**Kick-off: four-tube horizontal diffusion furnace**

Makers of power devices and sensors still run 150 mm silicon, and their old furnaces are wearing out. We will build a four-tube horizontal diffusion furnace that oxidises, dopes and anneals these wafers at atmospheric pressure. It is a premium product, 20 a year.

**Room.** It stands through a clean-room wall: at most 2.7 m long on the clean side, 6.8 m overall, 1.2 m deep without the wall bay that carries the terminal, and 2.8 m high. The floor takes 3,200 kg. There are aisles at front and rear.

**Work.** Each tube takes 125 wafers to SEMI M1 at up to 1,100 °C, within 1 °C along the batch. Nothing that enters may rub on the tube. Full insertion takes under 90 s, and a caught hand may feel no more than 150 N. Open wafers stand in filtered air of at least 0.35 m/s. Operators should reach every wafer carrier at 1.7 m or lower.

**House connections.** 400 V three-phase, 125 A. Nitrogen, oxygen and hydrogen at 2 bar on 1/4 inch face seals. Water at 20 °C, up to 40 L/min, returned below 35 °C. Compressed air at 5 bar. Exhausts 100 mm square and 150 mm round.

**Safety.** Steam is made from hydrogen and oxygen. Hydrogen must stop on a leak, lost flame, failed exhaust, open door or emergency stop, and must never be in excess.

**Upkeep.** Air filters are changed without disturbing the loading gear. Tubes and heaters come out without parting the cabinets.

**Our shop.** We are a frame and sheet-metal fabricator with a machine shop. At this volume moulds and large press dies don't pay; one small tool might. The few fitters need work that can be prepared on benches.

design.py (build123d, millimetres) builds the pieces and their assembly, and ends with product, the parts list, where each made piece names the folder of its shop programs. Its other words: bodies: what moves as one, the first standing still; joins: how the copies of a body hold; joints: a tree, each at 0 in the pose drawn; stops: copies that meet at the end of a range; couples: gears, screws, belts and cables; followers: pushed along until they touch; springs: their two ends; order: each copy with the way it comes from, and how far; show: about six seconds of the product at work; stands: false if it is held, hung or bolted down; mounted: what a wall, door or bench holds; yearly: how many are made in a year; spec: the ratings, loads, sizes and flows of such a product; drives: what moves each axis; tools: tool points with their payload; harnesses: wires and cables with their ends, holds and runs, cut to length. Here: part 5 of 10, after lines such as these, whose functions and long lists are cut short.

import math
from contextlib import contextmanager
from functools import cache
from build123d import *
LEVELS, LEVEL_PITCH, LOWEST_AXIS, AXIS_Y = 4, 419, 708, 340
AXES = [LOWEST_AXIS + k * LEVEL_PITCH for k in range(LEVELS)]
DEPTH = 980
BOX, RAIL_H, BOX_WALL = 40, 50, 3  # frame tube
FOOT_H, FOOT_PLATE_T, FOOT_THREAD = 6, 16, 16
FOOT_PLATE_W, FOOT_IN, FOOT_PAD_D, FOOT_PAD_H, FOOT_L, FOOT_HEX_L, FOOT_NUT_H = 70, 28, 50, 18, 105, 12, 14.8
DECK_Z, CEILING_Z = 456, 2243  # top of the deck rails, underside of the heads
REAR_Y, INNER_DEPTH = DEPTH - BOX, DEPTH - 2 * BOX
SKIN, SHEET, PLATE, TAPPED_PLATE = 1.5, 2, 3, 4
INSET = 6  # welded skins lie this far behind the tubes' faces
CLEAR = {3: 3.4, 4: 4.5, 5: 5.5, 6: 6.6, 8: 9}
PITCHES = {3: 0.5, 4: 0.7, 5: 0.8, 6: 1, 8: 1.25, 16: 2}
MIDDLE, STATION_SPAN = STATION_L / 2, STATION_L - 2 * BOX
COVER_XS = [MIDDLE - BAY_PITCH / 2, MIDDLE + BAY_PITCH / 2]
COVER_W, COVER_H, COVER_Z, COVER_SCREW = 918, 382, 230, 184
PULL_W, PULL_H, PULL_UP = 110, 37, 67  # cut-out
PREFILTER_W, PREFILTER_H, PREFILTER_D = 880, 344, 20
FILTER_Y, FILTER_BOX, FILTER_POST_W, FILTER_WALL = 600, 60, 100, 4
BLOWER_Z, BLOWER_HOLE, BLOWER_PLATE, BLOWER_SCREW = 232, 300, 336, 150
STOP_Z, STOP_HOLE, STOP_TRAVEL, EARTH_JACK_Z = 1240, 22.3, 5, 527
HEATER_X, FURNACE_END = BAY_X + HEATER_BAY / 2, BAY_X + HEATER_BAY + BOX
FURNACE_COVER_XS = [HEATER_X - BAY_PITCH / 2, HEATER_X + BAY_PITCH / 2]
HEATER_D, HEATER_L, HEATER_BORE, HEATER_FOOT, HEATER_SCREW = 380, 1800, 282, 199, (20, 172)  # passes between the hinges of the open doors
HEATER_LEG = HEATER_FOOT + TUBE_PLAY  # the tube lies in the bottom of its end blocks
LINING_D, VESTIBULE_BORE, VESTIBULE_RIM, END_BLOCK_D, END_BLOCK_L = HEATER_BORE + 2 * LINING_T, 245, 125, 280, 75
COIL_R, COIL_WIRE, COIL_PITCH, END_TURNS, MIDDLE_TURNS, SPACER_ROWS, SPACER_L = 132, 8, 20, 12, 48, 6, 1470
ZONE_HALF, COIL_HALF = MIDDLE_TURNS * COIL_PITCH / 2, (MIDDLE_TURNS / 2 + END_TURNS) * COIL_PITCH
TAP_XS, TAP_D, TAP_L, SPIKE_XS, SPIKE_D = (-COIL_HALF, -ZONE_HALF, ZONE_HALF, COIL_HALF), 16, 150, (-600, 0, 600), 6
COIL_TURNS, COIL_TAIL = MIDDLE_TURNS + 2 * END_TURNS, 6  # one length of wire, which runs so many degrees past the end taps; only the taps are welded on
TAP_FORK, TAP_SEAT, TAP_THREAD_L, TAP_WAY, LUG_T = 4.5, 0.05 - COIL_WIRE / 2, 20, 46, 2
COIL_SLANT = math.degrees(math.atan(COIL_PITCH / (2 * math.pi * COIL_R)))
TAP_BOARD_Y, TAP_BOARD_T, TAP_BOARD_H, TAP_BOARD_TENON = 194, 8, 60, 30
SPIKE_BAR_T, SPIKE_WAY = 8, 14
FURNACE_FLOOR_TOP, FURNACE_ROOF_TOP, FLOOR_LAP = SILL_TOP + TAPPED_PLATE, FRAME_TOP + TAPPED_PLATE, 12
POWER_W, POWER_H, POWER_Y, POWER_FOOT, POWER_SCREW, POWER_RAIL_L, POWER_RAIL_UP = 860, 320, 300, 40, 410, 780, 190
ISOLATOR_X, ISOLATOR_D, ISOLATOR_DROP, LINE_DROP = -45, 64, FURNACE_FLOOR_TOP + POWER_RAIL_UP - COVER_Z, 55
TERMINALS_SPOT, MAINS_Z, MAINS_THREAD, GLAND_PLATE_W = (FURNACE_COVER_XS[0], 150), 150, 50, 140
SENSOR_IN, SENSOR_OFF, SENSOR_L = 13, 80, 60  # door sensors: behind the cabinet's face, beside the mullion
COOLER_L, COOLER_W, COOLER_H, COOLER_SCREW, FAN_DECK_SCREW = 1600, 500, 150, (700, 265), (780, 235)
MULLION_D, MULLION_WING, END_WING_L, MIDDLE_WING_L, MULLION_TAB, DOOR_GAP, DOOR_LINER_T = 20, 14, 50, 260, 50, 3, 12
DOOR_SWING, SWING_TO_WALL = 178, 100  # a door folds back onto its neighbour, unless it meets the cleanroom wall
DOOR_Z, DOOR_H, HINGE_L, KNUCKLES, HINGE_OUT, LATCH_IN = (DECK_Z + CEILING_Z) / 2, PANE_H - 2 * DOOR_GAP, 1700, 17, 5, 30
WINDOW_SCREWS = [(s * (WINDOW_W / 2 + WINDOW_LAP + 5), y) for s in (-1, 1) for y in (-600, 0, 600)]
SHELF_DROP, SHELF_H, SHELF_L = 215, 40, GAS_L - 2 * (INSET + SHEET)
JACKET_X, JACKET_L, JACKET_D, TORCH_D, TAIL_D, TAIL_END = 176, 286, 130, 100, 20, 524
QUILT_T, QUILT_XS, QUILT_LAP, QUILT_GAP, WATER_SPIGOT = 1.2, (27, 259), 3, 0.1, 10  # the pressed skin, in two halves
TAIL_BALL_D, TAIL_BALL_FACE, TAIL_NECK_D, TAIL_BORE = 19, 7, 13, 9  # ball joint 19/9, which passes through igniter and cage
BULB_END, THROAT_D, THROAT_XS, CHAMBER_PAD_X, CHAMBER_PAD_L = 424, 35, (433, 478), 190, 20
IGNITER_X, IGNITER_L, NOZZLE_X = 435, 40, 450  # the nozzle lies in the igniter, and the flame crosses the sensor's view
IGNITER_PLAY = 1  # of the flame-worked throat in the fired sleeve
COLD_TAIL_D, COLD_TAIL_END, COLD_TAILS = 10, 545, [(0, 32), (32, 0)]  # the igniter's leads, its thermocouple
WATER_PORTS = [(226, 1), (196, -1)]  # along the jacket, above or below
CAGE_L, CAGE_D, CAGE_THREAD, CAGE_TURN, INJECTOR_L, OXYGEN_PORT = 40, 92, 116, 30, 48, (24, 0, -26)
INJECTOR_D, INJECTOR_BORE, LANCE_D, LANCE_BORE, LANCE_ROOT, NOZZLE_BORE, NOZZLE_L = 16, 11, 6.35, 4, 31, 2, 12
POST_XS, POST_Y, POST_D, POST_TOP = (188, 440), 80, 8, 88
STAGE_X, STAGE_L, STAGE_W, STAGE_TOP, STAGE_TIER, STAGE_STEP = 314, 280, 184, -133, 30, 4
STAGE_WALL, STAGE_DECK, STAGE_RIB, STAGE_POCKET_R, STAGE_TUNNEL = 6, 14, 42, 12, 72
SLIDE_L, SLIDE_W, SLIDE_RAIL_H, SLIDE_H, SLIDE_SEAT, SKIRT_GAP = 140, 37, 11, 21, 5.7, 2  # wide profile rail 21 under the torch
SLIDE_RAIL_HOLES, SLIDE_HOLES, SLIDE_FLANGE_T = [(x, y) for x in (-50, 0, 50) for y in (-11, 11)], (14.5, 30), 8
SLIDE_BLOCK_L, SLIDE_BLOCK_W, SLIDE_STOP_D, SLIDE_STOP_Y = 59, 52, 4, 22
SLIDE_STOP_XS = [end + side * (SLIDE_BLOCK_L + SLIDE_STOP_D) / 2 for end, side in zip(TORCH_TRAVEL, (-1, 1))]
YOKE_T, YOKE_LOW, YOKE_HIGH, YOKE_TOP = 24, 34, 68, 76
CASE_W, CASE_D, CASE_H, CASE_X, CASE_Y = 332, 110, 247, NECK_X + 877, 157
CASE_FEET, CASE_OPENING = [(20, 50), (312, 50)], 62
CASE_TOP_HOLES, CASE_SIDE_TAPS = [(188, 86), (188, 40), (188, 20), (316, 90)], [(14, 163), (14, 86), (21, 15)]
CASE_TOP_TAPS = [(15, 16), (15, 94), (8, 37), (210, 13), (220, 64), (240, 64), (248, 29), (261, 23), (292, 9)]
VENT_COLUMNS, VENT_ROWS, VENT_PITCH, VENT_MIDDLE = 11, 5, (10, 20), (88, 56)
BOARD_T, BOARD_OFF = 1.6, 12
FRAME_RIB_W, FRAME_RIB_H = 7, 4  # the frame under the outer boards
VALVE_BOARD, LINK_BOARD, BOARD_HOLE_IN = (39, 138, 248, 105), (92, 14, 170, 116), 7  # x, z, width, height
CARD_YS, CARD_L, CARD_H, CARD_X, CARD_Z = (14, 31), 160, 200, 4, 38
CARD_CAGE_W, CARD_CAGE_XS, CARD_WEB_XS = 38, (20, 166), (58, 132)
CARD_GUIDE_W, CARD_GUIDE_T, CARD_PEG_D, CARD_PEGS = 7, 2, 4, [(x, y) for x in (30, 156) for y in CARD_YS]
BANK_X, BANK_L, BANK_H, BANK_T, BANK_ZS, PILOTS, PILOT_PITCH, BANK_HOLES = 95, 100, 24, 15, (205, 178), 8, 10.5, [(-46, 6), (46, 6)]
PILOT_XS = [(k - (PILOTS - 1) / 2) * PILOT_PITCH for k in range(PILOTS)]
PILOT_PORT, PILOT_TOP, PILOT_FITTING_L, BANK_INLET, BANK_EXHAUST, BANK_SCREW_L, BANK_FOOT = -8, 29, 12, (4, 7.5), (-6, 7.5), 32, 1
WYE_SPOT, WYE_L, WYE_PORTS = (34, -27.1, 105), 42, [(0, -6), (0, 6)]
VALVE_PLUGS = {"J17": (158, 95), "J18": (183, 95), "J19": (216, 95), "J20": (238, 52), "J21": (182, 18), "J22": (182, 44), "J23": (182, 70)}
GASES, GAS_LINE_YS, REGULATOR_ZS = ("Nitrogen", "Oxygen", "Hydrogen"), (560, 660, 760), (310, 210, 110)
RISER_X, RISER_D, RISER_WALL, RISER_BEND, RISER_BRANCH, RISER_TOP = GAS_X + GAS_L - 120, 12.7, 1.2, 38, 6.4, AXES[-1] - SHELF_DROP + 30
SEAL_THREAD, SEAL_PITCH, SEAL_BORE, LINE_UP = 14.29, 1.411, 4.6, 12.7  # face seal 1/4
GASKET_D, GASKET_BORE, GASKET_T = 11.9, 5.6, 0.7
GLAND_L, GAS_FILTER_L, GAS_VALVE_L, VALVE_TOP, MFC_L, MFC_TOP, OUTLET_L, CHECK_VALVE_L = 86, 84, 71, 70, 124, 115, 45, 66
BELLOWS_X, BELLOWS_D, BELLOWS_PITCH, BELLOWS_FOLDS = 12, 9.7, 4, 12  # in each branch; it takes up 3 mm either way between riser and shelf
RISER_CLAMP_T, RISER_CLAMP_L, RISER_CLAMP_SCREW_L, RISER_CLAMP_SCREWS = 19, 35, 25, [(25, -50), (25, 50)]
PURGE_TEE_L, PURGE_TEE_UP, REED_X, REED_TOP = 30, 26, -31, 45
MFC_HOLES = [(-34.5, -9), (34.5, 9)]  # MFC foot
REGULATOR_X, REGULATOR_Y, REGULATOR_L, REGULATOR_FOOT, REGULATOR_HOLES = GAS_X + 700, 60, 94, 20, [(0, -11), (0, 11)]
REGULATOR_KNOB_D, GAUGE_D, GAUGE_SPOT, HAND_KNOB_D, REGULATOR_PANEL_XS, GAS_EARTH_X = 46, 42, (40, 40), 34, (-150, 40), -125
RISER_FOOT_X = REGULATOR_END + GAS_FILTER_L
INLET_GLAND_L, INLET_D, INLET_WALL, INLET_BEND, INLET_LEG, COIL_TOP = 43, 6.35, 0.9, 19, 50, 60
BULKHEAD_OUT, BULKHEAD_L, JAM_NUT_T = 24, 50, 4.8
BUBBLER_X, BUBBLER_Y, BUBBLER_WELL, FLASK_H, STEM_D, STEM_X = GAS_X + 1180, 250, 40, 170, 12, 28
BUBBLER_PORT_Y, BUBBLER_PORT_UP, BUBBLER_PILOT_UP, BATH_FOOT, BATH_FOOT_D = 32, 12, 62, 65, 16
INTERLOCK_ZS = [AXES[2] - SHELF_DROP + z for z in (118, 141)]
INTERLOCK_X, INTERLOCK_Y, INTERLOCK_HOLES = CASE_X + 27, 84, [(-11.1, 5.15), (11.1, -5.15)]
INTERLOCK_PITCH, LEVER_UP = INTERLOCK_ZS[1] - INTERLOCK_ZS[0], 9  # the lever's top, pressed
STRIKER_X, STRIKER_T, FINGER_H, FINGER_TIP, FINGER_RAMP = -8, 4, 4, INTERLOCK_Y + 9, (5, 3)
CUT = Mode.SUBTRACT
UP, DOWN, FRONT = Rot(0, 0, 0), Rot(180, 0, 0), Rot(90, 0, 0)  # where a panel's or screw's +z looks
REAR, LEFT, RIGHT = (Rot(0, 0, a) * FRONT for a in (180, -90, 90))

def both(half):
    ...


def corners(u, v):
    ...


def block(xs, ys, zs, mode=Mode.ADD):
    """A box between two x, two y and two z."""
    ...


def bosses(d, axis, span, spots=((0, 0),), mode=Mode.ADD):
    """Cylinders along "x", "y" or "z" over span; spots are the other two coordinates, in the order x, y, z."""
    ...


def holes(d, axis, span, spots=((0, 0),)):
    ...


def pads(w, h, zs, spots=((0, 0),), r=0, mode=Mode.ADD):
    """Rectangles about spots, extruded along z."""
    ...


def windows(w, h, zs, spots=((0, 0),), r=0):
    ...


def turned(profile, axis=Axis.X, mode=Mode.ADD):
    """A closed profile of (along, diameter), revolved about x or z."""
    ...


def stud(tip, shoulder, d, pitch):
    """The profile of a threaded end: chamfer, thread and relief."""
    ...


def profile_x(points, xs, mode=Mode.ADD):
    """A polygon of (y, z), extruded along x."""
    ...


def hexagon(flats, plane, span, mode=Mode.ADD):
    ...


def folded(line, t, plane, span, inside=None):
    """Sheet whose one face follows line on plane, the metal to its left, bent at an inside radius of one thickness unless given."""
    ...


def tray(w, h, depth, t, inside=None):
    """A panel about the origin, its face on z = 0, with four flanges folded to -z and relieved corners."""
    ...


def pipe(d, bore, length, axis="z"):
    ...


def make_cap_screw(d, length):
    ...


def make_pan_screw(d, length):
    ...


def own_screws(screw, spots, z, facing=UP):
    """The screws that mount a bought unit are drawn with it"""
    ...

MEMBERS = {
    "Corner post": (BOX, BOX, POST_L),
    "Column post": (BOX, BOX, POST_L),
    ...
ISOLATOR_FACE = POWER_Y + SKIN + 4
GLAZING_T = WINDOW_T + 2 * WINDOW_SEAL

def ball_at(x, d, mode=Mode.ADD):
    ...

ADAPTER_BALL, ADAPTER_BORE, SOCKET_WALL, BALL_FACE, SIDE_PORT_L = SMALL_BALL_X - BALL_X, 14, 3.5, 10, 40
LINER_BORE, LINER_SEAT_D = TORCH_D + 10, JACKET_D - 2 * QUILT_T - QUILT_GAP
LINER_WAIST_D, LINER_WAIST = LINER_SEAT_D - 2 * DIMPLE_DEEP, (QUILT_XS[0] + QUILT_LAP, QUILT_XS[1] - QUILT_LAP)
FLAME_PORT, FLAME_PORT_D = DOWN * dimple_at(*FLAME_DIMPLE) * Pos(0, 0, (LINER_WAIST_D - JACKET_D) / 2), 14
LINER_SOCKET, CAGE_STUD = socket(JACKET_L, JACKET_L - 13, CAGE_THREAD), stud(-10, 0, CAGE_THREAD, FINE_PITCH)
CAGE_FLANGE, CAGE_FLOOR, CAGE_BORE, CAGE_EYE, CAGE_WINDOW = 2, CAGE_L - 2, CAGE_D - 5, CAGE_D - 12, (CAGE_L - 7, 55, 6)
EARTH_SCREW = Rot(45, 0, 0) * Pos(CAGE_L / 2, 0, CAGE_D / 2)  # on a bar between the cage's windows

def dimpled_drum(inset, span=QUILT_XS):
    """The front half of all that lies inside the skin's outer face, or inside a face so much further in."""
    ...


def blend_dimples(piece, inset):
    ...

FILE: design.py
@cache
def quilted_half():
    outside, inside = dimpled_drum(0), dimpled_drum(QUILT_T)
    with BuildPart() as half:
        add(outside)
        add(inside, mode=CUT)
        for inset in (0, QUILT_T):
            blend_dimples(half, inset)
    return half.part


def jacket_skin(turn, ports=()):
    half = turn * quilted_half()
    with BuildPart() as skin:  # both halves come from one die; they are seam welded all round, and spot welded to the liner in each dimple
        add(half)
        for x, side in WATER_PORTS:
            holes(WATER_SPIGOT, "z", (0, side * JACKET_D), [(x, 0)])
        for port in ports:
            with Locations(port):
                holes(FLAME_PORT_D, "z", both(10))
    return skin.part


def make_jacket_skin():
    return jacket_skin(UP)


def make_rear_jacket_skin():
    return jacket_skin(DOWN, [FLAME_PORT])  # the flame sensor's sight tube is welded into a dimple


def make_jacket_liner():
    (first, last), (start, end) = QUILT_XS, LINER_WAIST
    waist = [(first, JACKET_D), (first, LINER_SEAT_D), (start, LINER_SEAT_D), (start, LINER_WAIST_D), (end, LINER_WAIST_D), (end, LINER_SEAT_D), (last, LINER_SEAT_D), (last, JACKET_D)]
    with BuildPart() as liner:  # water runs between its waist and the skin
        turned([(0, LINER_BORE), (0, JACKET_D), *waist, (JACKET_L, JACKET_D), *LINER_SOCKET, (LINER_SOCKET[-1][0], LINER_BORE)])
        holes(5, "z", (0, JACKET_D), [(x - JACKET_X, 0) for x in POST_XS])
        with Locations(FLAME_PORT):
            holes(12, "z", (-15, 0))
    return liner.part


def make_injector_cage():
    with BuildPart() as cage:
        turned([(CAGE_STUD[0][0], CAGE_BORE), *CAGE_STUD, (0, JACKET_D), (CAGE_FLANGE, JACKET_D), (CAGE_FLANGE, CAGE_D), (CAGE_L, CAGE_D), (CAGE_L, CAGE_EYE), (CAGE_FLOOR, CAGE_EYE), (CAGE_FLOOR, CAGE_BORE)])
        for plane in (Plane.XY, Plane.XZ):
            with BuildSketch(plane):
                with Locations((CAGE_L / 2, 0)):
                    RectangleRounded(*CAGE_WINDOW)
            extrude(amount=CAGE_D, both=True, mode=CUT)
        with Locations(EARTH_SCREW):
            holes(4, "z", (-8, 0))
    return cage.part


def make_igniter():
    seat, back = (JACKET_X + x - IGNITER_X for x in (LINER_SOCKET[-1][0], JACKET_L + CAGE_STUD[0][0]))
    bore, flange = THROAT_D + IGNITER_PLAY, CAGE_THREAD - 3
    with BuildPart() as heater:  # the cage clamps its flange in the liner
        turned([(0, bore), (0, LINER_BORE - 2), (seat, LINER_BORE - 2), (seat, flange), (back, flange), (back, CAGE_EYE - 2), (IGNITER_L, CAGE_EYE - 2), (IGNITER_L, bore)])
        bosses(COLD_TAIL_D, "x", (IGNITER_L, COLD_TAIL_END - IGNITER_X), COLD_TAILS)
    return heater.part


def make_flame_sensor():
    with BuildPart() as sensor:
        turned([(-6, 0), (-6, 12), (0, 12), (0, FLAME_PORT_D - QUILT_GAP), (18, FLAME_PORT_D - QUILT_GAP), (18, 0)], Axis.Z)
    return sensor.part


TAIL_SOCKET_D, LANCE_TIP = TAIL_BALL_D + 2 * SOCKET_WALL, NOZZLE_X - TAIL_END
INJECTOR_OUTSIDE = [(0, TAIL_SOCKET_D), (7, TAIL_SOCKET_D), (12, INJECTOR_D), (LANCE_ROOT + 1, INJECTOR_D), (LANCE_ROOT + 4, LANCE_D), (INJECTOR_L, LANCE_D)]
LANCE_OUTSIDE = [(LANCE_ROOT + 1, LANCE_D), (LANCE_TIP + NOZZLE_L, LANCE_D), (LANCE_TIP, LANCE_D - LANCE_BORE + NOZZLE_BORE)]


def make_injector():
    """Hydrogen runs through the lance, and purge nitrogen after it; oxygen runs round it, and they meet inside the igniter."""
    stub = ("z", (OXYGEN_PORT[2], -LANCE_BORE), [OXYGEN_PORT[:2]])
    with BuildPart() as injector:
        turned([(0, 0), *INJECTOR_OUTSIDE, (INJECTOR_L, 0)])
        bosses(LANCE_D, *stub)
        holes(LANCE_BORE, *stub)
        ball_at(0, TAIL_BALL_D + 0.1, CUT)
        holes(INJECTOR_BORE, "x", (0, LANCE_ROOT))
        turned([(LANCE_ROOT + 1, 0), *LANCE_OUTSIDE, (LANCE_TIP, 0)])
        turned([(LANCE_TIP, 0), (LANCE_TIP, NOZZLE_BORE), (LANCE_TIP + NOZZLE_L, LANCE_BORE), (INJECTOR_L, LANCE_BORE), (INJECTOR_L, 0)], mode=CUT)
    return injector.part


def make_water_elbow():
    with BuildPart() as elbow:
        turned([(-QUILT_T, 0), (-QUILT_T, WATER_SPIGOT - QUILT_GAP), (0, WATER_SPIGOT - QUILT_GAP), (0, 14), (20, 14), (20, 0)], Axis.Z)
        bosses(12, "x", (0, 24), [(0, 13)])
        hexagon(14.3, Plane((0, 0, 13), z_dir=(1, 0, 0)), (12, 24))
        holes(5, "z", (-4, 13))
        holes(6.35, "x", (0, 24), [(0, 13)])
    return elbow.part


STAGE_H, STAGE_SOLE, STAGE_POCKET_L = SHELF_DROP + STAGE_TOP - SKIRT_GAP, SLIDE_H - SHELF_DROP - STAGE_TOP, (STAGE_L - STAGE_RIB) / 2 - STAGE_WALL
STAGE_TIERS = [(STAGE_W + 2 * k * STAGE_STEP, -k * STAGE_TIER) for k in range(3)]  # width, top
STAGE_POCKET, STAGE_POCKETS = (STAGE_POCKET_L, STAGE_W - 2 * STAGE_WALL), [(x, 0) for x in both((STAGE_RIB + STAGE_POCKET_L) / 2)]


def make_torch_base():
    with BuildPart() as base:  # it rolls along, clear of the shelf, as the tube grows
        for width, top in STAGE_TIERS:
            pads(STAGE_L, width, (-STAGE_H, top))
        windows(*STAGE_POCKET, (-STAGE_H, -STAGE_DECK), STAGE_POCKETS, r=STAGE_POCKET_R)  # the rib between them stands on the slide
        windows(STAGE_L, STAGE_TUNNEL, (-STAGE_H, STAGE_SOLE))
        holes(6, "z", (-STAGE_DECK, 0), [(x - STAGE_X, y) for x in POST_XS for y in both(POST_Y)])
        holes(4, "z", (STAGE_SOLE, STAGE_SOLE + 14), corners(*SLIDE_HOLES))
    return base.part


def slide_section(play):
    half = [(SLIDE_W / 2 + play - waist, z) for waist, z in ((0, -play), (0, 4), (2, 6), (2, 7), (0, 9), (0, SLIDE_RAIL_H + play))]
    return half + [(-y, z) for y, z in half[::-1]]


def make_slide_rail():
    with BuildPart() as rail:
        profile_x(slide_section(0), both(SLIDE_L / 2))
        holes(7.5, "z", (SLIDE_SEAT, SLIDE_RAIL_H), SLIDE_RAIL_HOLES)
        own_screws(make_cap_screw(4, 10), SLIDE_RAIL_HOLES, SLIDE_SEAT)
        bosses(SLIDE_STOP_D, "z", (SLIDE_RAIL_H, SLIDE_H - 4), [(SLIDE_STOP_XS[0], 0)])
    return rail.part


def make_slide_block():
    with BuildPart() as runner:
        pads(SLIDE_BLOCK_L, SLIDE_BLOCK_W, (3, SLIDE_H - 1))
        pads(42, 68, (SLIDE_H - SLIDE_FLANGE_T, SLIDE_H))
        profile_x(slide_section(0.02), both(SLIDE_L / 2), CUT)
        own_screws(make_cap_screw(4, 16), corners(*SLIDE_HOLES), SLIDE_H - SLIDE_FLANGE_T, DOWN)
    return runner.part


POST_STUD, POST_H = stud(-12, 0, 6, PITCHES[6]), POST_TOP - STAGE_TOP
POST_TIP = [(POST_H, POST_D - 2), (POST_H - 1, POST_D)]


def make_torch_post():
    with BuildPart() as post:
        turned([(POST_STUD[0][0], 0), *POST_STUD, (0, POST_D), *POST_TIP[::-1], (POST_H, 0)], Axis.Z)
    return post.part


def make_torch_yoke():
    half = STAGE_W / 2
    with BuildPart() as yoke:
        profile_x([(-half, YOKE_LOW), (half, YOKE_LOW), (half, YOKE_HIGH), (40, YOKE_HIGH), (25, YOKE_TOP), (-25, YOKE_TOP), (-40, YOKE_HIGH), (-half, YOKE_HIGH)], both(YOKE_T / 2))
        fillet(yoke.edges().filter_by(Axis.X).filter_by_position(Axis.Y, -41, 41), 8)
        holes(JACKET_D, "x", both(YOKE_T / 2))
        holes(POST_D + 0.1, "z", (YOKE_LOW, YOKE_TOP), [(0, y) for y in both(POST_Y)])
        holes(CLEAR[5], "z", (YOKE_LOW, YOKE_TOP))
        holes(5, "y", (-half, -POST_Y), [(0, (YOKE_LOW + YOKE_HIGH) / 2)])
    return yoke.part


# ---------------------------------------------------------------- tube controller
def board_holes(board):
    """The spots of its screws, and of the pegs that locate it."""
    x, z, w, h = board
    low, high = ([(x + u, z + v) for u in (BOARD_HOLE_IN, w / 2, w - BOARD_HOLE_IN)] for v in (BOARD_HOLE_IN, h - BOARD_HOLE_IN))
    return ([*high[::2], low[1]], [*low[::2], high[1]]) if board == VALVE_BOARD else ([low[0], high[2]], [low[2], high[0], (x + w / 2, z + h / 2)])


BOARD_SCREWS = board_holes(VALVE_BOARD)[0] + board_holes(LINK_BOARD)[0]
BANK_SCREWS = [(BANK_X + u, z + side * v) for z, side in zip(BANK_ZS, (1, -1)) for u, v in BANK_HOLES]
AIR_ELBOWS = [Pos(BANK_X - BANK_L / 2, -BOARD_OFF - BOARD_T - BANK_INLET[1], z + side * BANK_INLET[0]) * Rot(lean, 0, 0) for z, side, lean in zip(BANK_ZS, (1, -1), (-22, 0))]
EJECTOR_SPOTS = [(CARD_L - 5, CARD_H / 2 + z) for z in both(CARD_H / 2 - 18)]
CARD_SHELF_ZS = (CARD_Z - CARD_GUIDE_T, CARD_Z + CARD_H + CARD_GUIDE_T)

def make_controller_case():
    with BuildPart() as case:
        folded([(CASE_D - 2 * SKIN, CASE_H), (0, CASE_H), (0, 0), (CASE_D - 2 * SKIN, 0)], SKIN, Plane.YZ, (0, CASE_W))
        with BuildSketch(Plane.XY.offset(CASE_H)):
            with Locations(VENT_MIDDLE):
                with GridLocations(*VENT_PITCH, VENT_COLUMNS, VENT_ROWS):
                    SlotOverall(16, 5, rotation=90)
        extrude(amount=-SKIN, mode=CUT)
        holes(3, "y", (0, SKIN), BOARD_SCREWS + BANK_SCREWS + CASE_SIDE_TAPS)
        holes(6, "z", (CASE_H - SKIN, CASE_H), CASE_TOP_HOLES)
        holes(3, "z", (CASE_H - SKIN, CASE_H), CASE_TOP_TAPS)
        holes(CLEAR[4], "z", (0, SKIN), CASE_FEET)
    return case.part


def make_case_plug():
    with BuildPart() as plug:
        bosses(9, "z", (0, 3))
        fillet(plug.edges().group_by(Axis.Z)[-1], 2.5)
        turned([(0, 0), (0, 5.9), (-SKIN, 5.9), (-SKIN, 6.7), (-6, 5), (-6, 3.5), (-1, 3.5), (-1, 0)], Axis.Z)
    with BuildPart() as four:  # a case's plugs are drawn as one set
        with Locations(*CASE_TOP_HOLES):
            add(plug.part)
    return four.part


def make_controller_front():
    w, h, reach = CASE_W + 2 * SKIN, CASE_H + 2 * SKIN, CASE_D - CASE_OPENING
    with BuildPart() as front:
        tray(w, h, reach, SKIN)
        windows(2 * w, 5 * SKIN, (-reach, 0), [(0, -h / 2)])
        windows(2 * w, 5 * SKIN, (-reach, -9), [(0, h / 2)])
    return front.part


def make_card_cage():
    low, high = CARD_SHELF_ZS[0] - SKIN, CARD_SHELF_ZS[1] + SKIN
    with BuildPart() as cage:  # a channel whose web is spot welded to the case between the boards' screws
        folded([(CARD_CAGE_W, high), (SKIN, high), (SKIN, low), (CARD_CAGE_W, low)], SKIN, Plane.YZ, CARD_CAGE_XS)
        for xs in zip(CARD_CAGE_XS, CARD_WEB_XS):
            block(xs, (0, 5 * SKIN), (low, high), CUT)
        holes(CARD_PEG_D + 0.1, "z", (low, high), CARD_PEGS)
    return cage.part


def make_card_guide():
    lip, barb, middle = 2 * CARD_GUIDE_T, -SKIN, CARD_X + CARD_L / 2
    with BuildPart() as peg:
        turned([(0, 2), (0, CARD_PEG_D), (barb, CARD_PEG_D), (barb, CARD_PEG_D + 0.9), (barb - 2.5, CARD_PEG_D - 0.6), (barb - 2.5, 2)], Axis.Z)
        windows(1, 2 * CARD_PEG_D, (barb - 2.5, 0))
    with BuildPart() as guides:  # the two of one shelf are drawn as a pair
        for y in both((CARD_YS[1] - CARD_YS[0]) / 2):
            pads(CARD_L + 4, CARD_GUIDE_W, (0, lip), [(middle, y)])
            windows(CARD_L + 0.2, BOARD_T + 0.4, (CARD_GUIDE_T, lip), [(middle, y)])
            windows(10, BOARD_T + 0.4, (CARD_GUIDE_T + 0.4, lip), [(CARD_X, y)])  # the card clicks in over this sill
        with Locations(*[(x, y - sum(CARD_YS) / 2) for x, y in CARD_PEGS]):
            add(peg.part)
    return guides.part


def bare_board(w, h, screws=()):
    with BuildPart() as board:
        block((0, w), (0, h), (0, BOARD_T))
        if screws:
            holes(3.2, "z", (0, BOARD_T), screws)
    return board.part


def make_processor_card():
    return bare_board(CARD_L, CARD_H, EJECTOR_SPOTS)


def make_analogue_card():
    return bare_board(CARD_L, CARD_H, EJECTOR_SPOTS)


def make_valve_board():
    x, z, w, h = VALVE_BOARD
    return bare_board(w, h, [(u - x, v - z) for u, v in sum(board_holes(VALVE_BOARD), BANK_SCREWS)])


def make_link_board():
    x, z, w, h = LINK_BOARD
    return bare_board(w, h, [(u - x, v - z) for u, v in sum(board_holes(LINK_BOARD), [])])


def make_card_ejector():
    with BuildPart() as ejector:
        profile_x([(-6, -15), (6, -15), (6, 2), (3.5, 8), (3.5, 15), (-3.5, 15), (-3.5, 8), (-6, 2)], (-9, 4))
        block((-5, 4), both(BOARD_T / 2), both(15), CUT)
        for side in (-1, 1):
            bosses(3.1, "y", (side * 0.3, side * BOARD_T))
    with BuildPart() as four:  # those of both cards are drawn as one set
        with Locations(*[Pos(CARD_L - u, y, v) * turn for y in CARD_YS for (u, v), turn in zip(EJECTOR_SPOTS, (UP, DOWN))]):
            add(ejector.part)
    return four.part


def board_frame(board, props=(), bank_screws=()):
    """Ribs with a post under each hole of a board; its screws pass through to the case."""
    (screwed, pegged), (x, z, w, h) = board_holes(board), board
    posts, span, high = [*screwed, *pegged, *props, *bank_screws], w - 2 * BOARD_HOLE_IN, h - 2 * BOARD_HOLE_IN
    with BuildPart() as frame:
        with BuildSketch():
            with Locations((x + w / 2, z + h / 2)):
                RectangleRounded(span + FRAME_RIB_W, high + FRAME_RIB_W, 3)
                RectangleRounded(span - FRAME_RIB_W, high - FRAME_RIB_W, 3, mode=CUT)
            with Locations(*{(u, z + h / 2) for u in (x + w / 2, *(spot[0] for spot in (*props, *bank_screws)))}):
                Rectangle(FRAME_RIB_W, high)
        extrude(amount=FRAME_RIB_H)
        bosses(FRAME_RIB_W - 0.4, "z", (0, BOARD_OFF), posts)
        holes(CLEAR[3], "z", (0, BOARD_OFF), [*screwed, *bank_screws])
        bosses(2.8, "z", (BOARD_OFF, BOARD_OFF + BOARD_T), pegged)
    return frame.part


def make_valve_board_frame():
    strips = [Vector(VALVE_BOARD[:2]) + VALVE_PLUGS[ref] for ref in ("J21", "J22", "J23")]
    return board_frame(VALVE_BOARD, [(a.X, (a.Y + b.Y) / 2) for a, b in zip(strips, strips[1:])], BANK_SCREWS)  # props behind the screw terminals


def make_link_board_frame():
    return board_frame(LINK_BOARD)


def make_pilot_bank(fed):
    """Air enters at the -x or the +x end; the other end of that gallery is plugged."""
    ports, top = [(x, PILOT_PORT) for x in PILOT_XS], PILOT_TOP + PILOT_FITTING_L
    with BuildPart() as bank:
        pads(BANK_L, BANK_H, (BANK_FOOT, BANK_T))
        bosses(6, "z", (0, BANK_FOOT), BANK_HOLES)  # two feet keep it off the board's tracks
        pads(PILOT_PITCH - 0.5, BANK_H + 1, (BANK_T, PILOT_TOP), [(x, 0) for x in PILOT_XS])
        windows(BANK_L, 0.5, (PILOT_TOP - 1, PILOT_TOP), [(0, -2.5)])  # seam between body and coil
        holes(2.5, "z", (PILOT_TOP - 1.5, PILOT_TOP), [(x + u, 10) for x in PILOT_XS for u in both(2.8)])  # coil screws
        pads(7, 6, (PILOT_TOP, PILOT_TOP + 8), [(x, 3) for x in PILOT_XS])  # coil sockets
        bosses(7, "z", (PILOT_TOP, top - 3), ports)
        bosses(8.5, "z", (top - 3, top), ports)
        holes(3.2, "z", (top - 8, top), ports)
        own_screws(make_pan_screw(3, BANK_SCREW_L), BANK_HOLES, BANK_T)
        for end, ways in ((fed * BANK_L / 2, [BANK_INLET, BANK_EXHAUST]), (-fed * BANK_L / 2, [BANK_EXHAUST])):
            holes(5, "x", (end * 0.92, end), ways)
        hexagon(7, Plane((-fed * BANK_L / 2, *BANK_INLET), z_dir=(-fed, 0, 0)), (0, 3))
    return bank.part


def make_air_elbow():
    with BuildPart() as elbow:
        turned([(3.5, 0), (3.5, 5), (0, 5), (0, 8), (-11, 8), (-11, 0)])
        bosses(9, "z", (-5, 4.5), [(-11, 0)])
        bosses(12.5, "z", (-17, -3), [(-11, 0)])
        bosses(11, "z", (-20, -17), [(-11, 0)])
        holes(6.35, "z", (-20, -8), [(-11, 0)])
    return elbow.part


def make_air_link():
    return pipe(6.35, 4, BANK_ZS[1] - BANK_INLET[0] - WYE_SPOT[2] + 6)


def make_air_wye():
    with BuildPart() as wye:
        bosses(12.5, "z", (-20, -3), WYE_PORTS)
        bosses(11, "z", (-3, 0), WYE_PORTS)
        bosses(12.5, "z", (3 - WYE_L, -16))
        bosses(11, "z", (-WYE_L, 3 - WYE_L))
        bosses(9, "y", both(12), [(0, -22)])
        holes(4, "y", both(12), [(0, -22)])
        holes(6.35, "z", (-14, 0), WYE_PORTS)
        holes(6.35, "z", (-WYE_L, 14 - WYE_L))
    return wye.part


# ---------------------------------------------------------------- gas lines (along x, about the flow's axis)
def seal_nut(bead, way):
    """A female nut whose mouth looks along way from the bead; the gasket in its retainer is drawn with it"""
    hexagon(19.05, Plane.YZ, sorted((bead - 8 * way, bead + 12.7 * way)))
    holes(SEAL_THREAD, "x", (bead, bead + 12.7 * way))
    turned([(bead, GASKET_BORE), (bead, GASKET_D), (bead + GASKET_T * way, GASKET_D), (bead + GASKET_T * way, GASKET_BORE)])


def seal_nose(bead, way, length):
    """A male end that runs from its bead along way."""
    profile = [(0.4, 0), (0.4, 6.9), (0, 7.6), (0, 8.1), (0.4, 8.8), (0.4, 12.2), (4.8, 12.2), (4.8, SEAL_THREAD), (length, SEAL_THREAD), (length, 0)]
    turned([(bead + along * way, d) for along, d in profile])


def riser_way(gas):
    """From the filter along the front of the base, to the rear, and up through the shelves."""
    k = GASES.index(gas)
    front = REGULATOR_Y - GAS_LINE_YS[k]
    return [(RISER_FOOT_X - RISER_X, front, 0), (0, front, 0), (0, 0, 0), (0, 0, RISER_TOP - REGULATOR_ZS[k])]


def gas_riser(gas, purges=False):
    way, branches = riser_way(gas), [(0, z - SHELF_DROP + LINE_UP - REGULATOR_ZS[GASES.index(gas)]) for z in AXES]
    with BuildPart() as riser:
        with BuildLine():
            FilletPolyline(*way, radius=RISER_BEND)
        with BuildSketch(Plane(way[0], z_dir=(1, 0, 0))):
            Circle(RISER_D / 2)
            Circle(RISER_D / 2 - RISER_WALL, mode=CUT)
        sweep()
        for axis in "xy" if purges else "x":
            holes(RISER_BRANCH, axis, (-RISER_D, 0), branches)
    return riser.part


def make_nitrogen_riser():
    return gas_riser("Nitrogen", purges=True)


def make_oxygen_riser():
    return gas_riser("Oxygen")


def make_hydrogen_riser():
    return gas_riser("Hydrogen")


def make_riser_cap():
    return pipe(RISER_D, 0, 5)


def make_branch_gland():
    with BuildPart() as gland:  # from the riser's axis; welded in and leak tested on the bench
        seal_nose(-GLAND_L, 1, 15.7)
        hexagon(15.9, Plane.YZ, (15.7 - GLAND_L, 22 - GLAND_L))
        bosses(INLET_D, "x", (22 - GLAND_L, -5))
        with Locations(*[(-BELLOWS_X - (k + 0.5) * BELLOWS_PITCH, 0) for k in range(BELLOWS_FOLDS)]):
            bosses(BELLOWS_D, "x", both(0.3 * BELLOWS_PITCH))
        holes(SEAL_BORE, "x", (-GLAND_L, 0))
    return gland.part


def make_riser_clamp():
    span, pipes = (0, RISER_CLAMP_T), [(0, y - GAS_LINE_YS[1]) for y in GAS_LINE_YS]
    with BuildPart() as clamp:  # under a shelf; its jaws carry the risers, so that no seal does
        block((RISER_D, RISER_CLAMP_L), both(pipes[-1][1] + 5), span)
        pads(2 * RISER_D, 10, span, [(RISER_D, y) for _, y in pipes])
        bosses(RISER_D + 5, "z", span, pipes)
        holes(RISER_D - 0.04, "z", span, pipes)
        windows(RISER_D, RISER_D - 1, span, [(-RISER_D / 2, y) for _, y in pipes])
        own_screws(make_cap_screw(4, RISER_CLAMP_SCREW_L), RISER_CLAMP_SCREWS, RISER_CLAMP_T)
    return clamp.part


INLET_WAY = [(INLET_LEG, 0, 0), (0, 0, 0), (0, DEPTH + BULKHEAD_OUT - BULKHEAD_L - REGULATOR_Y, 0)]


def make_inlet_pipe():
    with BuildPart() as line:
        with BuildLine():
            FilletPolyline(*INLET_WAY, radius=INLET_BEND)
        with BuildSketch(Plane(INLET_WAY[0], z_dir=(1, 0, 0))):
            Circle(INLET_D / 2)
            Circle(INLET_D / 2 - INLET_WALL, mode=CUT)
        sweep()
    return line.part


def make_bulkhead():
    with BuildPart() as union:  # face seal 1/4 male, for the house's line
        seal_nose(0, 1, BULKHEAD_OUT)
        hexagon(19.05, Plane.YZ, (BULKHEAD_OUT, BULKHEAD_OUT + 7))
        bosses(INLET_D, "x", (BULKHEAD_OUT, BULKHEAD_L))
        holes(SEAL_BORE, "x", (0, BULKHEAD_L))
    return union.part


def make_hydrogen_shutoff():
    middle = [(GAS_VALVE_L / 2, 0)]
    with BuildPart() as valve:  # its spring shuts it when the gas cabinet's safety relay drops
        bosses(INLET_D, "x", (0, 22))
        pads(28.5, 28.5, (-LINE_UP, 11), middle)
        bosses(9, "x", (22, GAS_VALVE_L))
        seal_nut(GAS_VALVE_L, 1)
        bosses(16, "z", (11, 20), middle)
        pads(30, 30, (20, COIL_TOP), middle, r=4)
        holes(SEAL_BORE, "x", (0, GAS_VALVE_L))
    return valve.part


def fluted_knob(d, span):
    bosses(d, "z", span)
    with PolarLocations(0.55 * d, 6):
        holes(d / 4, "z", span)


def make_hand_valve():
    with BuildPart() as valve:
        pads(GAS_VALVE_L - 2 * 15.7, 28.5, (-REGULATOR_FOOT, 11))
        for way in (-1, 1):
            seal_nose(-way * GAS_VALVE_L / 2, way, 15.7)
        hexagon(24, Plane.XY, (11, 28))
        bosses(14, "z", (28, REGULATOR_Y + 4))
        fluted_knob(HAND_KNOB_D, (REGULATOR_Y + 4, REGULATOR_Y + 22))
        holes(SEAL_BORE, "x", both(GAS_VALVE_L / 2))
    return valve.part


def make_inlet_gland():
    with BuildPart() as gland:
        bosses(6.35, "x", (-INLET_GLAND_L, 0))
        bosses(8.9, "x", (19 - INLET_GLAND_L, 0))
        seal_nut(0, 1)
        holes(SEAL_BORE, "x", (-INLET_GLAND_L, 0))
    return gland.part


def make_regulator():
    dial = REGULATOR_Y + 4
    with BuildPart() as regulator:
        turned([(-REGULATOR_FOOT, 0), (-REGULATOR_FOOT, 50), (30, 50), (42, 30), (dial, 30), (dial, 0)], Axis.Z)
        fluted_knob(REGULATOR_KNOB_D, (dial, dial + 28))
        bosses(9, "x", both(REGULATOR_L / 2))
        for way in (-1, 1):
            seal_nut(way * REGULATOR_L / 2, way)
        with Locations(Rot(0, 0, 45)):
            bosses(9, "x", (0, math.hypot(*GAUGE_SPOT)))
        bosses(14, "z", (-7, dial - 26), [GAUGE_SPOT])
        bosses(GAUGE_D, "z", (dial - 26, dial), [GAUGE_SPOT])
        holes(GAUGE_D - 5, "z", (dial - 3, dial), [GAUGE_SPOT])
        pads(1.5, 18, (dial - 3, dial - 2), [(GAUGE_SPOT[0], GAUGE_SPOT[1] + 6)])  # pointer
        holes(SEAL_BORE, "x", both(REGULATOR_L / 2))
        holes(5, "z", (-REGULATOR_FOOT, 10 - REGULATOR_FOOT), REGULATOR_HOLES)
    return regulator.part


def make_gas_filter():
    with BuildPart() as can:
        seal_nose(GAS_FILTER_L, -1, 15.7)
        hexagon(15.9, Plane.YZ, (GAS_FILTER_L - 24, GAS_FILTER_L - 15.7))
        bosses(20, "x", (15, GAS_FILTER_L - 24))
        bosses(RISER_D, "x", (0, 15))
        holes(SEAL_BORE, "x", (0, GAS_FILTER_L))
    return can.part


def valve_body():
    """With its actuator, and a nut toward +x for the riser's gland."""
    pads(28.5, 28.5, (-LINE_UP, 11))
    turned([(11, 0), (11, 26), (27, 26), (27, 34), (59, 34), (61, 30), (61, 8), (VALVE_TOP, 8), (VALVE_TOP, 3.2), (62, 3.2), (62, 0)], Axis.Z)
    bosses(9, "x", both(GAS_VALVE_L / 2))
    seal_nut(GAS_VALVE_L / 2, 1)


def make_gas_valve():
    with BuildPart() as valve:
        valve_body()
        seal_nut(-GAS_VALVE_L / 2, -1)
        holes(SEAL_BORE, "x", both(GAS_VALVE_L / 2))
    return valve.part


def make_flow_controller():
    with BuildPart() as controller:
        pads(80, 28.5, (-LINE_UP, 17))
        pads(78, 27.5, (17, 109), r=3)
        pads(39.2, 12.5, (109, MFC_TOP))  # D-sub 15
        for way in (-1, 1):
            seal_nose(-way * MFC_L / 2, way, 22)
        holes(SEAL_BORE, "x", both(MFC_L / 2))
        holes(4, "z", (-LINE_UP, 7 - LINE_UP), MFC_HOLES)
    return controller.part


def make_purge_valve():
    with BuildPart() as valve:  # opens when pilot air or power fails
        valve_body()
        hexagon(14.3, Plane.YZ, (-OUTLET_L, 13 - OUTLET_L))
        holes(SEAL_BORE, "x", (-OUTLET_L, GAS_VALVE_L / 2))
    return valve.part


def make_check_valve():
    with BuildPart() as valve:
        bosses(9, "x", (-CHECK_VALVE_L, 0))
        seal_nut(0, 1)
        bosses(22, "x", (20 - CHECK_VALVE_L, -16))
        hexagon(14.3, Plane.YZ, (-CHECK_VALVE_L, 13 - CHECK_VALVE_L))
        holes(SEAL_BORE, "x", (-CHECK_VALVE_L, 0))
    return valve.part


def make_oxygen_switch():
    with BuildPart() as switch:  # the flow lifts its check valve's magnetic poppet to a reed contact
        add(make_check_valve())
        pads(24, 16, (0, REED_TOP), [(REED_X, 0)], r=3)
    return switch.part


PURGE_TEE_X, HYDROGEN_OUTLET = -CHECK_VALVE_L - 4, -CHECK_VALVE_L - PURGE_TEE_L


def make_purge_check_valve():
    with BuildPart() as valve:  # nitrogen joins behind the hydrogen's seat, and sweeps hose and lance
        add(make_check_valve())
        bosses(12, "x", (HYDROGEN_OUTLET, -CHECK_VALVE_L))
        hexagon(14.3, Plane.YZ, (HYDROGEN_OUTLET, HYDROGEN_OUTLET + 13))
        bosses(10, "z", (0, PURGE_TEE_UP), [(PURGE_TEE_X, 0)])
        hexagon(14.3, Plane((PURGE_TEE_X, 0, 0)), (PURGE_TEE_UP - 13, PURGE_TEE_UP))
        holes(SEAL_BORE, "x", (HYDROGEN_OUTLET, 0))
        holes(SEAL_BORE - 0.6, "z", (0, PURGE_TEE_UP), [(PURGE_TEE_X, 0)])
    return valve.part


def make_bubbler_bath():
    with BuildPart() as bath:
        pads(180, 180, (0, 150), r=8)
        bosses(BATH_FOOT_D, "z", (-6, 0), corners(BATH_FOOT, BATH_FOOT))  # its feet stand in holes of the shelf
        holes(112, "z", (BUBBLER_WELL, 150))
        block(both(35), (-90, -89), (100, 130), CUT)  # display
        for z in range(15, 60, 10):  # vents
            block(both(60), (-90, -86), (z, z + 4), CUT)
    return bath.part


STEMS = [(x, 0) for x in both(STEM_X)]  # vapour out, carrier in


def make_bubbler_flask():
    with BuildPart() as flask:
        bosses(110, "z", (0, 140))
        fillet(flask.edges().group_by(Axis.Z)[-1], 20)
        turned([(4, 0), (4, 102), (122, 102), (135, 76), (135, 0)], Axis.Z, CUT)
        bosses(STEM_D, "z", (138, FLASK_H), STEMS)
        bosses(9, "z", (12, 138), STEMS[1:])  # dip tube
        holes(6.35, "z", (12, FLASK_H), STEMS)
    return flask.part


def make_bubbler_valves():
    ports, pilots = [(x, BUBBLER_PORT_UP) for x, _ in STEMS], [STEMS[1], (0, 0)]
    with BuildPart() as valves:  # inlet and outlet open together; between them the bypass
        pads(90, 32, (0, 24), r=3)
        bosses(22, "z", (-16, 0), STEMS)
        bosses(26, "z", (24, 54), [*STEMS, (0, 0)])
        bosses(8, "z", (54, BUBBLER_PILOT_UP), pilots)
        bosses(14, "y", (0, BUBBLER_PORT_Y), ports)
        holes(STEM_D, "z", (-16, 0), STEMS)
        holes(4, "z", (0, BUBBLER_PORT_UP), STEMS)
        holes(3, "x", both(STEM_X), [(0, BUBBLER_PORT_UP)])
        holes(6.35, "y", (-4, BUBBLER_PORT_Y), ports)
        holes(3.2, "z", (54, BUBBLER_PILOT_UP), pilots)
    return valves.part


# ---------------------------------------------------------------- placing and order of assembly
PLACES, BODIES, JOINS, STEPS, SCREWS = {}, {"frame": []}, [], [[]], {}
JOINTS, STOPS, COUPLES, FOLLOWERS, SPRINGS, DRIVES, TOOLS = ([] for _ in range(7))
STANDARDS = {"Button": "ISO7380", "Cap": "ISO4762", "Pan": "ISO7045", "Set": "ISO4026"}
FLIP = Rot(0, 0, 180)


def dx(n):
    return (n, 0, 0)


def dy(n):
    return (0, n, 0)


def dz(n):
    return (0, 0, n)


def at(x, y, z, facing=UP):
    return Pos(x, y, z) * facing


def on(places, spots=((0, 0),), z=0):
    """The same spots on the face of each place."""
    return [place * Pos(u, v, z) for place in (places if isinstance(places, list) else [places]) for u, v in spots]


def numbers(vector):
    return [round(v, 3) + 0 for v in vector]


def normal(place):
    return numbers(place.z_axis.direction)


def way_in(path):
    if len(path) == 1:
        return {"from": numbers(Vector(path[0]).normalized()), "travel": round(Vector(path[0]).length)}
    return {"path": [list(move) for move in path]} if path else {}


def join(ones, others, how):
    """Joins two lists of copies in turn; the shorter is shared out evenly."""
    most = max(len(ones), len(others))
    JOINS.extend([ones[k * len(ones) // most], others[k * len(others) // most], how] for k in range(most))


def fit(name, places, *path, out=0, together=False, body="frame", **joins):
    """Copies of a piece and their step: path leads from their place outward, or they come from out along their own z."""
    places = places if isinstance(places, list) else [places]
    placed = PLACES.setdefault(name, [])
    names = [f"{name}-{len(placed) + k + 1}" for k in range(len(places))]
    placed.extend(places)
    BODIES.setdefault(body, []).extend(names)
    if together:
        STEPS[-1][-1]["put"] += names
    elif out:
        for way in dict.fromkeys(tuple(normal(p)) for p in places):
            STEPS[-1].append({"put": [n for n, p in zip(names, places) if tuple(normal(p)) == way], **way_in([numbers(Vector(way) * out), *path])})
    else:
        STEPS[-1].append({"put": names[:], **way_in(path)})
    for how, others in joins.items():
        join(names, others, how)
    return names


def screws(kind, d, length, places, *path, body="frame"):
    # Screws of loaders and fans, and the studs of small units, take thread locker; the heater taps' take a spring washer
    name = f"{kind} screw M{d}x{length}"
    SCREWS[name] = {"bought": f"{STANDARDS[kind]} M{d}x{length}", "finish": "stainless steel"}
    return fit(name, places, *path, out=length + 2, body=body)


def wind(name, place, core, body):
    """Rope or tape, wound tight and tucked in"""
    names = fit(name, place, body=body, press=core)
    STEPS[-1][-1]["in_place"] = "wound"
    return names


@contextmanager
def aside(name, *path):
    """What is fitted inside is built on the bench and comes in as one."""
    STEPS.append([])
    yield
    steps = STEPS.pop()
    STEPS[-1] += [{"group": name, "steps": steps}, {"put": ["@" + name], **way_in(path)}]


def members(frame, name, spots, *path):
    """Tubes, each welded to those of its frame that it butts on."""
    names = fit(name, [Pos(spot) for spot in spots], *path)
    for copy, low in zip(names, spots):
        box = [(a, a + size) for a, size in zip(low, MEMBERS[name])]
        for other, other_box in frame.items():
            laps = sorted(min(p[1], q[1]) - max(p[0], q[0]) for p, q in zip(box, other_box))
            if laps[0] == 0 and laps[1] > 10:
                join([copy], [other], "weld")
        frame[copy] = box
    return names


def posts(frame, name, spots):
    return members(frame, name, [(x, y, FOOT_H) for x, y in spots], dz(100))


def sill_corners(xs, top):
    """Where the foot plates lie inside a ring of sills: the front two, then the rear two."""
    return [at(x, y, top - FOOT_PLATE_T, Rot(0, 0, 90 * k)) for k, (x, y) in enumerate(zip((*xs, *xs[::-1]), (BOX, BOX, REAR_Y, REAR_Y)))]


def levelling_feet(plates, floor=0):
    fit("Levelling foot", [Pos(0, 0, -foot.position.Z) * foot for foot in on(plates, [(FOOT_IN, FOOT_IN)])], dz(-FOOT_L))
    fit("Foot nut", on(plates, [(FOOT_IN, FOOT_IN)], FOOT_PLATE_T + floor), dz(70))


def joint(name, kind, carrier, place, **more):
    """A joint about or along the place's z, which moves the body of the same name."""
    JOINTS.append({"name": name, "type": kind, "on": carrier, "moves": name, "at": numbers(place.position), "axis": normal(place), **more})


def fan(name, frame_piece, rotor_piece, place, torque, rpm):
    frame = fit(frame_piece, place, out=800)
    rotor = fit(rotor_piece, place, together=True, body=name)
    joint(name, "hinge", "frame", place)
    DRIVES.append({"joint": name, "by": frame + rotor, "rated": torque, "peak": 1.5 * torque, "speed": 6 * rpm, "brake": False})


def rail_with(piece, place, cases, *path):
    rail = fit(piece, place, *path, out=40)
    for case, xs in cases.items():
        units = fit(case, on(place, [(x, 0) for x in xs]), *path, out=60, snap=rail)
        if case == "Main breaker":
            face = place * Pos(ISOLATOR_X, -ISOLATOR_DROP, ISOLATOR_FACE)
            units += fit("Isolator handle", face, together=True, body="isolator")
            joint("isolator", "hinge", "frame", face, range=[0, 90], holds_by=units)


def stop_button(name, panel, wall, *reach):
    """Through a panel so thick; reach is the way of its ring nut."""
    stop = panel * Pos(0, 0, SHEET)
    fit("Stop guard", panel, out=20)
    switch = fit("Stop body", stop, out=100)
    switch += fit("Stop head", stop, together=True, body=name)
    fit("Stop nut", panel * at(0, 0, -wall, DOWN), *reach, out=50)
    joint(name, "slide", "frame", stop * DOWN, range=[0, STOP_TRAVEL], holds_by=switch)
    STOPS.append({"joint": name, "at": STOP_TRAVEL, "between": switch[::-1]})


def gear(name, kind, place, feet, cases, *path, t=SHEET, screw_way=()):
    """A plate with its rail and what snaps on it."""
    with aside(name, dz(10), *path, dy(-450)):
        fit(f"{kind} plate", place)
        rail_with(f"{kind} rail", place * at(0, 0, POWER_RAIL_UP, FRONT), cases)
    screws("Button", 5, 10, on(place, feet, t), *screw_way)


def door_sensors(xs):
    for y, out in ((SENSOR_IN, -100), (DEPTH - SENSOR_IN, 100)):
        fit("Door sensor", [at(x, y, DECK_Z + DOOR_GAP / 2 - SENSOR_L) for x in xs], dz(-SENSOR_L - 5), dy(out))


def base_cover(name, x):
    face = at(x, -SKIN, COVER_Z, FRONT)
    with aside(name, dy(-60)):
        cover = fit("Base cover" if x in COVER_XS else ("Power cover", "Isolator cover")[FURNACE_COVER_XS.index(x)], face)
        if x in COVER_XS:
            fit("Prefilter frame", at(x, PREFILTER_D, COVER_Z, REAR), out=20, weld=cover)
            fit("Prefilter", at(x, PREFILTER_D - SKIN, COVER_Z, REAR), dz(COVER_H))
        fit("Recessed pull", on(face, [(0, PULL_UP)]), out=30, snap=cover)
    screws("Button", 4, 8, on(face, [(0, COVER_SCREW)]))


def nearest(name, point):
    gaps = [(place.position - point).length for place in PLACES[name]]
    return f"{name}-{gaps.index(min(gaps)) + 1}"


def cabinet_door(name, piece, bay, face, reach):
    """A door hinged at the face's -x, with a quarter-turn latch behind the mullion."""
    hinge, lock, latch = face * Pos(-bay / 2, 0), face * Pos(bay / 2 - LATCH_IN, 0), name + " latch"
    with aside(name, numbers(Vector(normal(face)) * 80)):
        leaf = fit(piece, face, body=name)
        fixed = fit("Hinge frame leaf", hinge, out=20)
        fit("Hinge door leaf", hinge, together=True, body=name, weld=leaf)
        if name == "front torch door":
            fit("Interlock striker", at(INTERLOCK_X + STRIKER_X, 0, INTERLOCK_ZS[0] + LEVER_UP), dy(30), body=name, weld=leaf)
        if piece == "Gas door":
            fit("Door window", on(face, z=-SKIN), out=-30, body=name)
            fit("Window frame", on(face, z=-SKIN - GLAZING_T), out=-30, body=name)
            screws("Button", 4, 16, on(face, WINDOW_SCREWS), body=name)
        if piece == "Furnace door":
            fit("Door liner", on(face, z=-SKIN), out=-30, body=name, glue=leaf)
        barrel = fit("Latch barrel", lock, out=40, body=name, snap=leaf)
        knob = fit("Latch knob", lock, together=True, body=latch)
    if piece != "Furnace door":
        fit(f"{piece} seal", face, body=name, glue=leaf)
        STEPS[-1][-1]["in_place"] = "wound"  # the tape is laid round the rim of the hung door, from its roll
    fit("Latch tongue", on(lock, z=-MULLION_D), *reach, body=latch)
    join(fixed, [nearest("Corner post", hinge.position - (BOX / 2, BOX / 2))], "weld")  # welded before the frame is coated; the door is hung by its pin
    STOPS.append({"joint": name, "at": 0, "between": [*leaf, nearest("Door mullion", lock.position)]})
    joint(name, "hinge", "frame", hinge * at(0, 0, HINGE_OUT, FRONT), range=[0, SWING_TO_WALL if name == "front load end door" else DOOR_SWING], after={latch: 90}, holds_by="hand")
    joint(latch, "hinge", name, lock, range=[0, 90], holds_by=barrel + knob)


BOTH_SIDES = (0, REAR_Y)
FAN_DECK, FAN_WALL = at(HEATER_X, DEPTH / 2, FURNACE_ROOF_TOP + COOLER_H + TAPPED_PLATE), at(MIDDLE, FILTER_Y, BLOWER_Z, FRONT)
GLAND_FACE, SUPPLY_FACE = at(HEATER_X, DEPTH - INSET, MAINS_Z, REAR), DEPTH + SHEET
TUBE_PLACES = [at(0, AXIS_Y, z) for z in AXES]


def along_tubes(x, facing=UP):
    return [place * at(x, 0, 0, facing) for place in TUBE_PLACES]

# ---------------------------------------------------------------- furnace cabinet
def fit_heater(n, middle):
    ends, spike_face = [middle * turn * Pos(-HEATER_L / 2, 0) for turn in (UP, FLIP)], middle * at(0, -HEATER_D / 2 - SPIKE_BAR_T, 0, FRONT)
    with aside(f"heater {n}", dy(-700)):
        spacers = fit("Spacer set", middle)
        coil = fit("Heater coil", middle * at(-COIL_HALF - COIL_PITCH * COIL_TAIL / 360, 0, 0, RIGHT * Rot(0, 0, -COIL_TAIL)), dx(2 * (COIL_HALF + COIL_PITCH)))
        STEPS[-1][-1] |= {"lead": COIL_PITCH, "at": numbers(middle.position)}  # the wire runs into the spacers as the mandrel turns
        lining = fit("Heater lining", middle, dx(HEATER_L), glue=spacers)
        blanket = fit("Heater insulation", middle, dx(HEATER_L), glue=lining)
        shell = fit("Heater shell", middle, dx(HEATER_L + 10), glue=blanket)
        taps = fit("Heater tap", [middle * at(x, COIL_R + COIL_WIRE / 2, 0, Rot(0, COIL_SLANT, 0)) for x in TAP_XS], dy(TAP_L), glue=lining)
        join(taps, coil, "weld")
        fit("Tap board", middle * Pos(0, TAP_BOARD_Y), dy(60))
        for end, way in zip(ends, both(200)):
            seat = fit("Vestibule", end, dx(way), glue=blanket)
            fit("Heater end", end, dx(way), weld=shell)
            if way < 0:
                fit("End block", end, dx(way), rests=seat)
        fit("Spike bar", spike_face, out=20, weld=shell)
        fit("Spike thermocouple", on(spike_face, [(x, 0) for x in SPIKE_XS]), out=100)
    for side in (-1, 1):
        feet = [(x, side * HEATER_SCREW[1]) for x in both(HEATER_L / 2 - HEATER_SCREW[0])]
        screws("Cap", 5, 25, on(middle, feet, PLATE - HEATER_LEG), dy(side * 500))
    screws("Cap", 8, 16, [middle * at(x, COIL_R + COIL_WIRE / 2 + TAP_L + LUG_T, 0, REAR) for x in TAP_XS])
    fit("Source block", middle * Pos(HEATER_L / 2 - END_BLOCK_L, 0), dx(200))
